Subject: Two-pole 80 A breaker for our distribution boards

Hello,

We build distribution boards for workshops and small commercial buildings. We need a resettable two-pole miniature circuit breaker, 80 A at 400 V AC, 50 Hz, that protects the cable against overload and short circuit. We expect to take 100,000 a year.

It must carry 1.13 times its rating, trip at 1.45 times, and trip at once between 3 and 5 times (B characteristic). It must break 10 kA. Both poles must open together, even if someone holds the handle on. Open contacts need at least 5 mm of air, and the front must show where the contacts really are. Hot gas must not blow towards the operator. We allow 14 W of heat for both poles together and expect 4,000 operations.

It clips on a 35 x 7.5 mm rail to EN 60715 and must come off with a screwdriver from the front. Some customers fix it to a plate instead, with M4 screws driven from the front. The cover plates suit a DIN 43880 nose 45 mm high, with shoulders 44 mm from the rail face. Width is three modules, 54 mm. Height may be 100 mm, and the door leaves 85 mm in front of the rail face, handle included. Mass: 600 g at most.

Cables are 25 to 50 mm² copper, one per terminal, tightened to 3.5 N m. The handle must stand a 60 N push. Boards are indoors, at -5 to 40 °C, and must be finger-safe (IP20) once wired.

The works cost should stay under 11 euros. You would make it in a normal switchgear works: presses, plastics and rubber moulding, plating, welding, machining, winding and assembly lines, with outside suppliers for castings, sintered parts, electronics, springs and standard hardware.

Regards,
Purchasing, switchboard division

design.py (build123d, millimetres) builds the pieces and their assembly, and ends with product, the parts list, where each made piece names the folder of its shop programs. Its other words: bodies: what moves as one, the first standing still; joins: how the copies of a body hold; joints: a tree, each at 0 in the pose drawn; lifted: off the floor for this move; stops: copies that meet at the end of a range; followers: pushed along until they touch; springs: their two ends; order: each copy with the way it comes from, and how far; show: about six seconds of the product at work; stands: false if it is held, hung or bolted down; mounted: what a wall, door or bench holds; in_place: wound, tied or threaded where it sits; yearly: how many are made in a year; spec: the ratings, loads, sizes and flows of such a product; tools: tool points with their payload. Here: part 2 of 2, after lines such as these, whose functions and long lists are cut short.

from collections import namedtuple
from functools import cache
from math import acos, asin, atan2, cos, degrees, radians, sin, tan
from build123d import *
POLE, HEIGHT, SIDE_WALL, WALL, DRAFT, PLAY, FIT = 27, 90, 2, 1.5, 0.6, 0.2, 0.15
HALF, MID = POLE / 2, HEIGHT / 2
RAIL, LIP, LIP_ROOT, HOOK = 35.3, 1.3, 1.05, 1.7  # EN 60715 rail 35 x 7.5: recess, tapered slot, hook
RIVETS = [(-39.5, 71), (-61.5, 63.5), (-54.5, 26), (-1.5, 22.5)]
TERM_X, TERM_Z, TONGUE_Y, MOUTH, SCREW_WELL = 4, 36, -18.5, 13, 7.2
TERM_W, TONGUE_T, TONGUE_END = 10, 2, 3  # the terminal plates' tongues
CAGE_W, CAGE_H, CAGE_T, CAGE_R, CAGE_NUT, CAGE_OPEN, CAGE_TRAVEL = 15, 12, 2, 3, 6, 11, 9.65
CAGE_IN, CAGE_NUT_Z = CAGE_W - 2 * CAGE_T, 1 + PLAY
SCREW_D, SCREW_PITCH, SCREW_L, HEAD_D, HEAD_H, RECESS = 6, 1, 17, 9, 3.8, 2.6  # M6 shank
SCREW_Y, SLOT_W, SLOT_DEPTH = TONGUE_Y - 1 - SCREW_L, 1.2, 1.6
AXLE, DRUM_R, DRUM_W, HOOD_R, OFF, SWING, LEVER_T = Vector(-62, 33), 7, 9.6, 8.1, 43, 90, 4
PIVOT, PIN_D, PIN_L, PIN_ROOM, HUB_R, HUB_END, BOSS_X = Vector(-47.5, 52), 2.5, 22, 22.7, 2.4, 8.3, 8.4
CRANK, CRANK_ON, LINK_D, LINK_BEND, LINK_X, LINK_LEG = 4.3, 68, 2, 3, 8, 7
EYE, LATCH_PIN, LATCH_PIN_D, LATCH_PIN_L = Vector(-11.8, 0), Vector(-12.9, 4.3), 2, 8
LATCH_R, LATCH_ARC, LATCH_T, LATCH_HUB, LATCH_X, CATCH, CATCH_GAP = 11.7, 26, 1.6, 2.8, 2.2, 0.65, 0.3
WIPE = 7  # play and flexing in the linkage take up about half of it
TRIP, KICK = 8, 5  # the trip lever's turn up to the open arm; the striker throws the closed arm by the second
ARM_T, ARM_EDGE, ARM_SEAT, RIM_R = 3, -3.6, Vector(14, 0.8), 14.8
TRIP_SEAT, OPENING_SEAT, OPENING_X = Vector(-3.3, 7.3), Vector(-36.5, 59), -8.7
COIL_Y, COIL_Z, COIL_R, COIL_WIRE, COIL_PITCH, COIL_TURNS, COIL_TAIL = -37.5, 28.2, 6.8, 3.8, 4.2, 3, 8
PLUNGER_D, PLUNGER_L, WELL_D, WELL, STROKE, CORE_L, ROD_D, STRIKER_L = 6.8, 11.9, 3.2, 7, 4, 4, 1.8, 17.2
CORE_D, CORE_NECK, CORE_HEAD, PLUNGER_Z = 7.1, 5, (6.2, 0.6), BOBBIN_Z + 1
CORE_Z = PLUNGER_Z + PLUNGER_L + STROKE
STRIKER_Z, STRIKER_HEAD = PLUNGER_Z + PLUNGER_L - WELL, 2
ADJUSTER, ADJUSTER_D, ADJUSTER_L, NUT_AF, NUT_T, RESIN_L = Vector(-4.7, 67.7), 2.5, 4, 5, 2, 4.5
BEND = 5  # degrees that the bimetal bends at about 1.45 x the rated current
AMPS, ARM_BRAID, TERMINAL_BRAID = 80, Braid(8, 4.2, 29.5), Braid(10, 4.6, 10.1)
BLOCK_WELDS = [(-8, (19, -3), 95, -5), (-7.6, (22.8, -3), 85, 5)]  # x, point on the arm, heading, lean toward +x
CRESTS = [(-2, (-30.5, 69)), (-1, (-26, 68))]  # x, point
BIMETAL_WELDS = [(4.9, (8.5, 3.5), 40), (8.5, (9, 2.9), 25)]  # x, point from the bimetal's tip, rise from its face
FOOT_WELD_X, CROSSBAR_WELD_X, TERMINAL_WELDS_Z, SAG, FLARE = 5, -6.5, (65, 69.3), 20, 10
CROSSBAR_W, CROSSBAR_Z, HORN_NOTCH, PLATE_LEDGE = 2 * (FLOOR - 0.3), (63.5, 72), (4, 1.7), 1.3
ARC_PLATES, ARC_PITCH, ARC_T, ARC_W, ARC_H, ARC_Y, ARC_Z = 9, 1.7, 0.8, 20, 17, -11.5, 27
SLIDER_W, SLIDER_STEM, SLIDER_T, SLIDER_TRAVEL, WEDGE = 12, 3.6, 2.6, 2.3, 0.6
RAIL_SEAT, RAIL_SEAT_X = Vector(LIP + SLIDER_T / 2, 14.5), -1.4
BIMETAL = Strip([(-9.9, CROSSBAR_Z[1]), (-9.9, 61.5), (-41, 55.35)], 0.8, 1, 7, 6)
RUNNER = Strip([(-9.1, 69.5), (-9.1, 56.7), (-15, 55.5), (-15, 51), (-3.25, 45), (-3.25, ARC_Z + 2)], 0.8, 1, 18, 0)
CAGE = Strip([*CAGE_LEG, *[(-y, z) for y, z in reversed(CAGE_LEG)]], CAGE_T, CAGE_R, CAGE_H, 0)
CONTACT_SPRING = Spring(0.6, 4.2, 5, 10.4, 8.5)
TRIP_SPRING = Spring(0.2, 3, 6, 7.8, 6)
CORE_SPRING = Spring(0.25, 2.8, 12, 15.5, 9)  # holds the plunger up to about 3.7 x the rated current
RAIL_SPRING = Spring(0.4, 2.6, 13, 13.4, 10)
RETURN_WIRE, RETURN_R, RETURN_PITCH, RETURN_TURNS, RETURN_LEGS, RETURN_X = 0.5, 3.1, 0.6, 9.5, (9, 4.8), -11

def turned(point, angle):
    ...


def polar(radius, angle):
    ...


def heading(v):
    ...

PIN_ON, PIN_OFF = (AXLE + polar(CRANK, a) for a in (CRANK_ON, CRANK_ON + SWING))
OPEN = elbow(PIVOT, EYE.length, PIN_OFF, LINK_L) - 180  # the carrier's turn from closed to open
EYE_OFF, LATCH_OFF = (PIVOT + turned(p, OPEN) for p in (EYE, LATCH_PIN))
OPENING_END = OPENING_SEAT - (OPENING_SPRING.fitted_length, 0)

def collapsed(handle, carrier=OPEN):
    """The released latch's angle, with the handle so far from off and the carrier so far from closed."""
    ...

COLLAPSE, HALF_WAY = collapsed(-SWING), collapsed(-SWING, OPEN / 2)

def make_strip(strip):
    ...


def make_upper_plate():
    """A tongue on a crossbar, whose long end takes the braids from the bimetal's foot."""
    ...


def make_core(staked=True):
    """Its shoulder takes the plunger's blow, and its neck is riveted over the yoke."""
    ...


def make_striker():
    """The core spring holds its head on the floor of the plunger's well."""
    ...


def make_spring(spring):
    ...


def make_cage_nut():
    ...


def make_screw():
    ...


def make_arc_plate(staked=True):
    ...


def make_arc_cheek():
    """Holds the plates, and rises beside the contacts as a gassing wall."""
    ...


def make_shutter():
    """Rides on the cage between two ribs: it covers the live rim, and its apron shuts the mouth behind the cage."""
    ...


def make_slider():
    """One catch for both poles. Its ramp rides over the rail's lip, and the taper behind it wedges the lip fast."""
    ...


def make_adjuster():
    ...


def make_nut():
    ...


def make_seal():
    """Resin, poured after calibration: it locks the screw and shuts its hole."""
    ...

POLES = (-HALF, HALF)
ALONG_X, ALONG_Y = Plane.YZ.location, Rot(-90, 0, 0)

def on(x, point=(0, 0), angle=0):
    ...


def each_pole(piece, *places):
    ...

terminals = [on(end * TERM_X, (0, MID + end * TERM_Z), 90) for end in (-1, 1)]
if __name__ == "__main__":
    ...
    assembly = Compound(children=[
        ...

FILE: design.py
        *each_pole(make_striker(), on(0, (COIL_Y, STRIKER_Z))),  # Striker
        *each_pole(make_spring(CORE_SPRING), on(0, (COIL_Y, STRIKER_Z + STRIKER_HEAD))),  # Core spring
        *each_pole(make_core(), on(0, (COIL_Y, CORE_Z))),  # Fixed core
        *each_pole(make_upper_plate(), on(0, (TONGUE_Y + TONGUE_T / 2, CROSSBAR_Z[0]), 90)),  # Upper terminal plate
        *each_pole(make_strip(BIMETAL), on(BIMETAL.x)),  # Bimetal
        *each_pole(make_strip(RUNNER), on(RUNNER.x)),  # Arc runner
        *each_pole(make_adjuster(), on(0, ADJUSTER) * ALONG_Y),  # Calibration screw
        *each_pole(make_nut(), on(0, ADJUSTER, 90)),  # Calibration nut
        *each_pole(make_seal(), on(0, ADJUSTER) * ALONG_Y),  # Calibration seal
        *each_pole(make_strip(CAGE), *[t * Pos(0, 0, -TONGUE_Y) * Rot(0, 0, 90) for t in terminals]),  # Cage
        *each_pole(make_cage_nut(), *[t * Pos(0, 0, CAGE_NUT_Z - TONGUE_Y) for t in terminals]),  # Cage nut
        *each_pole(make_screw(), *[t * Pos(0, 0, -SCREW_Y) for t in terminals]),  # Terminal screw
        *each_pole(make_arc_plate(), *[place * on(0, (ARC_Y + ARC_T / 2, ARC_Z), 90)
                                       for place in GridLocations(0, ARC_PITCH, 1, ARC_PLATES)]),  # Arc plate
        *each_pole(make_arc_cheek(), *[on(0, (ARC_Y, ARC_Z)) * place
                                       for place in PolarLocations(ARC_W / 2, 2, 180)]),  # Arc cheek
        *each_pole(make_shutter(), *[on(end * TERM_X, (TONGUE_Y, MID + end * (TERM_Z + CAGE_H / 2 + 0.05)))
                                     * Rot(0, 90 - 90 * end, 180) for end in (-1, 1)]),  # Shutter
        on(0, (LIP, 0)) * make_slider(),  # Rail slider-1
        on(RAIL_SEAT_X, RAIL_SEAT) * make_spring(RAIL_SPRING),  # Rail spring-1
    ])


def made(material, finish, *names, **more):
    return {n: {"folder": n.lower().replace(" ", "_"), "material": material, "finish": finish, **more} for n in names}


def spot(x, point):
    return [x, *tuple(point)[:2]]


def put(*copies, way=(1, 0, 0), travel=30):
    return {"put": list(copies), "from": list(way), "travel": travel}


def hinge(name, fixed, x, point, span, **more):
    return {"name": name, "type": "hinge", "on": fixed, "moves": name, "at": spot(x, point), "axis": [1, 0, 0],
            "range": span, **more}


def braids(n, x):
    """The four braids of pole n. The fitter's cables end in the cages, and are no part of the product."""
    def weld(copy, aside, point, angle, lean=0):
        out = spot(sin(radians(lean)), polar(cos(radians(lean)), angle))
        return {"on": copy, "by": "weld", "at": spot(x + aside, point), "out": out}

    def sagging(copy, aside, face, z, way):
        out = Vector(way, 0).rotate(Axis.Z, FLARE).rotate(Axis.Y, way * SAG)
        return {"on": copy, "by": "weld", "at": [x + aside, face + way * TERMINAL_BRAID.d / 2, z], "out": list(out)}

    def harness(name, k, braid, ends, *through):
        first, last = ends
        size = f"{braid.mm2} mm2 bare copper braid (thin flex orange)"
        return {"name": f"{name} braid {2 * n - 1 + k}", "after": f"Upper terminal plate-{n}", "ends": ends,
                "runs": [[first, braid.free_length, *through, last]],
                "wires": [[f"L{n} {name.lower()}", f"{first}.1", f"{last}.1", size, AMPS / 2]]}

    foot, root, tip = map(Vector, BIMETAL.path)
    slope = heading(root - tip)
    on_block = [weld(f"Braid block-{n}", dx, PIVOT + turned(p, OPEN), OPEN + a, lean) for dx, p, a, lean in BLOCK_WELDS]
    on_blade = [weld(f"bimetal {n}", dx, tip + turned(p, slope), slope + a) for dx, p, a in BIMETAL_WELDS]
    return [*[harness("Arm", k, ARM_BRAID, {"arm": on_block[k], "bimetal": on_blade[k]}, spot(x + dx, crest))
              for k, (dx, crest) in enumerate(CRESTS)],
            *[harness("Terminal", k, TERMINAL_BRAID, {
                "foot": sagging(f"Bimetal-{n}", FOOT_WELD_X, foot.X - BIMETAL.t / 2, z, -1),
                "plate": sagging(f"Upper terminal plate-{n}", CROSSBAR_WELD_X, TONGUE_Y + TONGUE_T / 2, z, 1)})
              for k, z in enumerate(TERMINAL_WELDS_Z)]]


def pole(n, x):
    """Bodies, joins, joints, springs, braids and order of assembly of pole n."""
    def c(*names):
        return [f"{name}-{n}" for name in names]

    def pair(name):
        return [f"{name}-{2 * n - 1}", f"{name}-{2 * n}"]

    def riding(point, aside=0):
        return spot(x + aside, PIVOT + turned(point, OPEN))

    def spring(name, first, start, second, end):
        return {"copy": f"{name}-{n}", "from": [first, start], "to": [second, end]}

    link, carrier, latch, trip, arm, plunger = (f"{name} {n}" for name in ("link", "carrier", "latch", "trip", "arm", "plunger"))
    plates = [f"Arc plate-{(n - 1) * ARC_PLATES + k + 1}" for k in range(ARC_PLATES)]
    cheeks, cages, nuts, screws = pair("Arc cheek"), pair("Cage"), pair("Cage nut"), pair("Terminal screw")
    base, cover = SHELLS[2 * n - 2:2 * n]
    terminals = [(cage, screw, plate, [x + end * TERM_X, SCREW_Y, MID + end * TERM_Z]) for cage, screw, plate, end
                 in zip(cages, screws, c("Lower terminal plate", "Upper terminal plate"), (-1, 1))]
    up, down, front, left = (0, 0, 1), (0, 0, -1), (0, -1, 0), (-1, 0, 0)
    return {
        # The striker is only sprung into the plunger
        "bodies": {link: c("Link"), carrier: c("Carrier", "Flag", "Latch pin", "Contact spring", "Trip spring"),
                   latch: c("Latch"), trip: c("Trip lever"), arm: c("Contact arm", "Braid block"),
                   plunger: c("Plunger", "Striker"),
                   **{clamp[0].lower(): clamp for clamp in zip(cages, nuts, pair("Shutter"))},
                   **{screw.lower(): [screw] for screw in screws}},
        "joins": [c("Flag", "Carrier") + ["stake"], c("Fixed core", "Yoke") + ["stake"], ["Tie bar-1", f"Handle-{n}", "stake"],
                  c("Latch pin", "Carrier") + ["press"],
                  *[[f"Calibration seal-{n}", copy, "glue"] for copy in (f"Calibration screw-{n}", base, cover)],
                  *[[plate, cheek, "stake"] for plate in plates for cheek in cheeks],
                  *[c(a, b) + ["weld"] for a, b in (("Coil", "Lower terminal plate"), ("Coil", "Fixed contact"),
                                                    ("Bimetal", "Arc runner"), ("Braid block", "Contact arm"))],  # resistance welds
                  *[[nut, cage, "weld"] for cage, nut in zip(cages, nuts)],  # flush laser welds on the outer edges
                  c("Contact tip", "Fixed contact") + ["solder"]],  # resistance brazed
        "joints": [hinge(link, "handle", x + LINK_X - 5, PIN_OFF, [0, 120], after=LATCHED),
                   hinge(carrier, "frame", x, PIVOT, [-OPEN - 1, 0], after=LATCHED),
                   hinge(latch, carrier, x + LATCH_X, LATCH_OFF, [0, COLLAPSE],
                         after={"handle": -SWING, "plunger 1": STROKE, f"latch {3 - n}": HALF_WAY}),
                   hinge(trip, carrier, x, PIVOT, [0, TRIP + WIPE + KICK], after=SWITCHED_ON),
                   hinge(arm, carrier, x, PIVOT, [0, WIPE + KICK]),
                   {"name": plunger, "type": "slide", "on": "frame", "moves": plunger, "at": [x, COIL_Y, PLUNGER_Z],
                    "axis": up, "range": [0, STROKE], "after": SWITCHED_ON},
                   *[joint for cage, screw, _, point in terminals for joint in (
                       {"name": screw.lower(), "type": "hinge", "on": "frame", "moves": screw.lower(), "at": point,
                        "axis": [0, 1, 0], "range": [0, 360 * CAGE_TRAVEL / SCREW_PITCH]},
                       {"name": cage.lower(), "type": "slide", "on": "frame", "moves": cage.lower(), "at": point,
                        "axis": front, "range": [0, CAGE_TRAVEL]})]],
        "loops": [{"between": [link, latch], "at": spot(x + LATCH_X, EYE_OFF), "axis": [1, 0, 0]}],
        "couples": [{"follows": cage.lower(), "drive": screw.lower(), "ratio": SCREW_PITCH / 360, "between": [nut, screw]}
                    for cage, nut, screw in zip(cages, nuts, screws)],
        "followers": [{"joint": trip, "toward": -1,
                       "between": [*c("Trip lever", "Carrier", "Striker", "Latch"), f"bimetal {n}", "Trip coupler-1"]},
                      {"joint": arm, "between": c("Contact arm", "Contact tip", "Trip lever"), "toward": -1}],
        # Heat curves the bimetal along its whole length, with no force on it
        "limbs": [{"name": f"bimetal {n}", "of": f"Bimetal-{n}", "box": [[-BIMETAL.w, -42, 53], [BIMETAL.w, -13, 63]],
                   "at": [0, -13, 60.9], "axis": left, "range": [0, BEND], "after": SWITCHED_ON}],
        "stops": [{"joint": joint, "at": value, "between": copies} for joint, value, copies in (
            ("handle", 0, [f"Carrier-{n}", base]),  # through link and latch
            ("handle", -SWING, [f"Handle-{n}", base]), (carrier, 0, [f"Carrier-{n}", base]),
            (latch, 0, c("Latch", "Carrier")), (trip, 0, c("Trip lever", "Carrier")),
            (plunger, 0, c("Plunger", "Bobbin")), (plunger, STROKE, c("Plunger", "Fixed core")),
            *[(cage.lower(), end, [copy, plate]) for nut, (cage, _, plate, _) in zip(nuts, terminals)
              for end, copy in ((0, nut), (CAGE_TRAVEL, cage))])],
        "springs": [
            spring("Contact spring", arm, riding(ARM_SEAT), carrier, riding(ARM_SEAT + (0, CONTACT_SPRING.fitted_length))),
            spring("Trip spring", carrier, riding(TRIP_SEAT), trip, riding(TRIP_SEAT + (TRIP_SPRING.fitted_length, 0))),
            spring("Opening spring", "frame", spot(x + OPENING_X, OPENING_SEAT), carrier, spot(x + OPENING_X, OPENING_END)),
            spring("Core spring", plunger, [x, COIL_Y, STRIKER_Z + STRIKER_HEAD], "frame", [x, COIL_Y, CORE_Z]),
            spring("Return spring", "frame", spot(x + RETURN_X, AXLE + (RETURN_LEGS[0], -RETURN_R)),
                   "handle", spot(x + RETURN_X + RETURN_PITCH * RETURN_TURNS, AXLE + (RETURN_LEGS[1], RETURN_R)))],
        "harnesses": braids(n, x),
        "order": [
            *[{"group": f"clamp of {cage}", "steps": [put(cage), put(nut, way=front)]} for cage, nut in zip(cages, nuts)],
            {"group": f"armature {n}", "steps": [put(copy, way=up) for copy in c("Bobbin", "Plunger", "Striker", "Core spring")]},
            {"group": f"magnetic set {n}", "steps": [
                put(*c("Fixed contact")), put(*c("Contact tip"), way=up), put(*c("Coil"), way=front),
                put(*c("Lower terminal plate"), way=down), put(*c("Yoke"), way=front), put(*c("Fixed core"), way=down),
                put(f"@armature {n}", way=down), put(f"@clamp of {cages[0]}", way=down), put(screws[0], way=front)]},
            {"group": f"moving contact {n}", "steps": [put(*c("Contact arm")), put(*c("Braid block"), way=left)]},
            {"group": f"thermal set {n}", "steps": [  # welded in a jig, away from plastics; its braids string it together
                put(*c("Arc runner")), put(*c("Bimetal")), put(f"@moving contact {n}", way=left),
                put(*c("Upper terminal plate"), way=up), put(f"@clamp of {cages[1]}", way=up), put(screws[1], way=front)]},
            {"group": f"chute {n}", "steps": [
                put(cheeks[0]), put(*plates), put(cheeks[1]),
                put(f"@magnetic set {n}", way=front), put(f"@thermal set {n}", way=up)]},
            {"group": f"adjuster {n}", "steps": [put(*c("Calibration screw")), put(*c("Calibration nut"), way=front)]},
            {"group": f"mechanism {n}", "steps": [put(*c("Carrier")), put(*c("Flag"), way=left), put(*c("Latch pin"))]},
            {"group": f"pole {n}", "steps": [
                put(base), put(*pair("Pin")), put(*c("Opening spring")), put(f"@mechanism {n}"),
                put(*c("Contact spring")), put(f"@chute {n}"),
                *[put(copy) for copy in c("Trip spring", "Latch", "Trip lever", "Return spring", "Handle", "Link", "Window")],
                put(f"@adjuster {n}"), put(*pair("Shutter")), put(cover)]}],
    }


SHELLS = ["Outer base-1", "Inner cover-1", "Inner base-1", "Outer cover-1"]
LATCHED = {"latch 1": 0, "latch 2": 0}
SWITCHED_ON = {"handle": -SWING, **LATCHED}
LEFT, RIGHT = (pole(n + 1, x) for n, x in enumerate(POLES))
product = {
    "name": "Two-pole high-current miniature circuit breaker",
    "yearly": 100000,
    "pieces": {
        **made("BMC", "#d5d8d6 plastic", "Outer base", "Inner cover", "Inner base", "Outer cover"),
        **made("PA6-GF30 V0", "black plastic", "Handle"),
        **made("PA6-GF30 V0", "black plastic", "Tie bar", set=True),
        **made("PA6-GF30 V0", "#d5d8d6 plastic", "Rail slider", "Arc cheek", "Shutter"),
        **made("PBT-GF30 V0", "#c0281e plastic", "Carrier"),
        **made("PBT-GF30 V0", "#3f9a62 plastic", "Flag", set=True),
        **made("PBT-GF30 V0", "white plastic", "Trip lever", "Trip coupler", "Bobbin", "Striker"),
        **made("PPS-GF40", "brown plastic", "Latch"),
        **made("PC V0", "clear", "Window"),
        **made("cast epoxy", "#c0281e plastic", "Calibration seal"),
        **made("copper ETP", "silver", "Lower terminal plate", "Upper terminal plate", "Contact arm", "Braid block"),
        **made("copper ETP", "copper", "Coil", "Fixed contact"),
        **made("silver contact AgSnO2", "silver", "Contact tip"),
        **made("bimetal strip steel", "nickel", "Bimetal"),  # copper-cored grade of 0.11 ohm mm2/m
        **made("steel DC01", "zinc steel", "Yoke"),
        **made("steel DC01", "zinc steel", "Arc plate", set=True),
        **made("structural steel S355", "nickel", "Arc runner"),
        **made("case-hardening steel 16MnCr5", "zinc steel", "Cage", "Cage nut"),
        **made("cold-heading steel C10C", "zinc steel", "Plunger"),
        **made("cold-heading steel C10C", "zinc steel", "Fixed core", set=True),
        **made("bolt steel 23MnB4", "nickel", "Terminal screw"),
        **made("brass C260", "brass", "Rivet", set=True),
        **made("spring steel", "steel", "Link", "Return spring", "Contact spring", "Opening spring", "Trip spring",
               "Core spring", "Rail spring"),
        "Pin": {"bought": f"ISO2338 {PIN_D}x{PIN_L}"},
        "Latch pin": {"bought": f"ISO2338 {LATCH_PIN_D}x{LATCH_PIN_L}"},
        "Calibration screw": {"bought": f"ISO4026 M{ADJUSTER_D}x{ADJUSTER_L}"},
        "Calibration nut": {"bought": f"ISO4032 M{ADJUSTER_D}"}},
    "bodies": {"frame": SHELLS, "handle": ["Handle-1", "Handle-2", "Tie bar-1"], "coupler": ["Trip coupler-1"],
               "slider": ["Rail slider-1"], **LEFT["bodies"], **RIGHT["bodies"]},
    "joins": [*LEFT["joins"], *RIGHT["joins"],
              *[[f"Rivet-{k + 1}", shell, "stake"] for k in range(len(RIVETS)) for shell in SHELLS[::3]]],
    # The handle also runs up to RESET past off, through the play of its linkage
    "joints": [hinge("handle", "frame", 0, AXLE, [-SWING, 0], after=LATCHED), *LEFT["joints"], *RIGHT["joints"],
               hinge("coupler", "frame", 0, PIVOT, [-OPEN - 2, 0]),
               {"name": "slider", "type": "slide", "on": "frame", "moves": "slider", "at": spot(0, RAIL_SEAT),
                "axis": [0, 0, -1], "range": [0, SLIDER_TRAVEL], "lifted": True}],  # it hangs on its rail
    **{key: LEFT[key] + RIGHT[key] for key in ("loops", "limbs", "couples", "harnesses")},
    # The trip springs turn the coupler back, through the trip levers
    "followers": [{"joint": "coupler", "between": ["Trip coupler-1", "Carrier-1", "Carrier-2"], "toward": -1},
                  *LEFT["followers"], *RIGHT["followers"]],
    "stops": [*LEFT["stops"], *RIGHT["stops"],
              *[{"joint": "slider", "at": end, "between": ["Rail slider-1", "Inner base-1"]} for end in (0, SLIDER_TRAVEL)]],
    "springs": [*LEFT["springs"], *RIGHT["springs"],
                {"copy": "Rail spring-1", "from": ["frame", spot(RAIL_SEAT_X, RAIL_SEAT)],
                 "to": ["slider", spot(RAIL_SEAT_X, RAIL_SEAT + (0, RAIL_SPRING.fitted_length))]}],
    "order": [*LEFT["order"], *RIGHT["order"],
              *[put(copy) for copy in ("@pole 1", "Trip coupler-1", "Rail spring-1", "Rail slider-1", "@pole 2")],
              put(*[f"Rivet-{k + 1}" for k in range(len(RIVETS))], travel=60),
              put("Tie bar-1", way=spot(0, polar(1, 180 + OFF))),
              {"put": ["Calibration seal-1", "Calibration seal-2"], "in_place": "poured"}],
    "show": [
        {"move": SWITCHED_ON, "seconds": 2}, {"move": {**SWITCHED_ON, "plunger 1": STROKE}, "seconds": 1},
        {"move": {**SWITCHED_ON, "latch 1": HALF_WAY}, "seconds": 0.5},
        {"move": {**SWITCHED_ON, "latch 1": COLLAPSE, "latch 2": COLLAPSE, "plunger 1": 0}, "seconds": 0.5},
        *[{"move": {"handle": a, "latch 1": collapsed(a), "latch 2": collapsed(a)}, "seconds": 0.3, "steady": True}
          for a in range(15 - SWING, 1, 15)]],
    "stands": False,
    "mounted": SHELLS,
    "spec": {"mates": [[shell, "DIN foot"] for shell in SHELLS[1:3]], "size": [2 * POLE, None, HEIGHT], "grams": 533,
             "volts": 400, "amps": AMPS, "hz": 50, "ka": 10, "watts_lost": 14, "ip": 20,
             "swap": {"pull": [0, -1, 0], "grip": "Outer cover-1", "release": "slider", "live": False, "tools": True},
             "loads": [{"joint": "handle", "newtons": 60}, {"joint": "terminal screw-1", "newton_metres": 3.5}]},
}
product["pieces"]["Terminal screw"]["threads"] = [
    {"male": True, "d": SCREW_D, "pitch": SCREW_PITCH, "from": [0, 0, -1.5], "to": [0, 0, -SCREW_L]}]
product["pieces"]["Cage nut"]["threads"] = [
    {"male": False, "d": SCREW_D, "pitch": SCREW_PITCH, "from": [0, 0, 0], "to": [0, 0, CAGE_NUT]}]
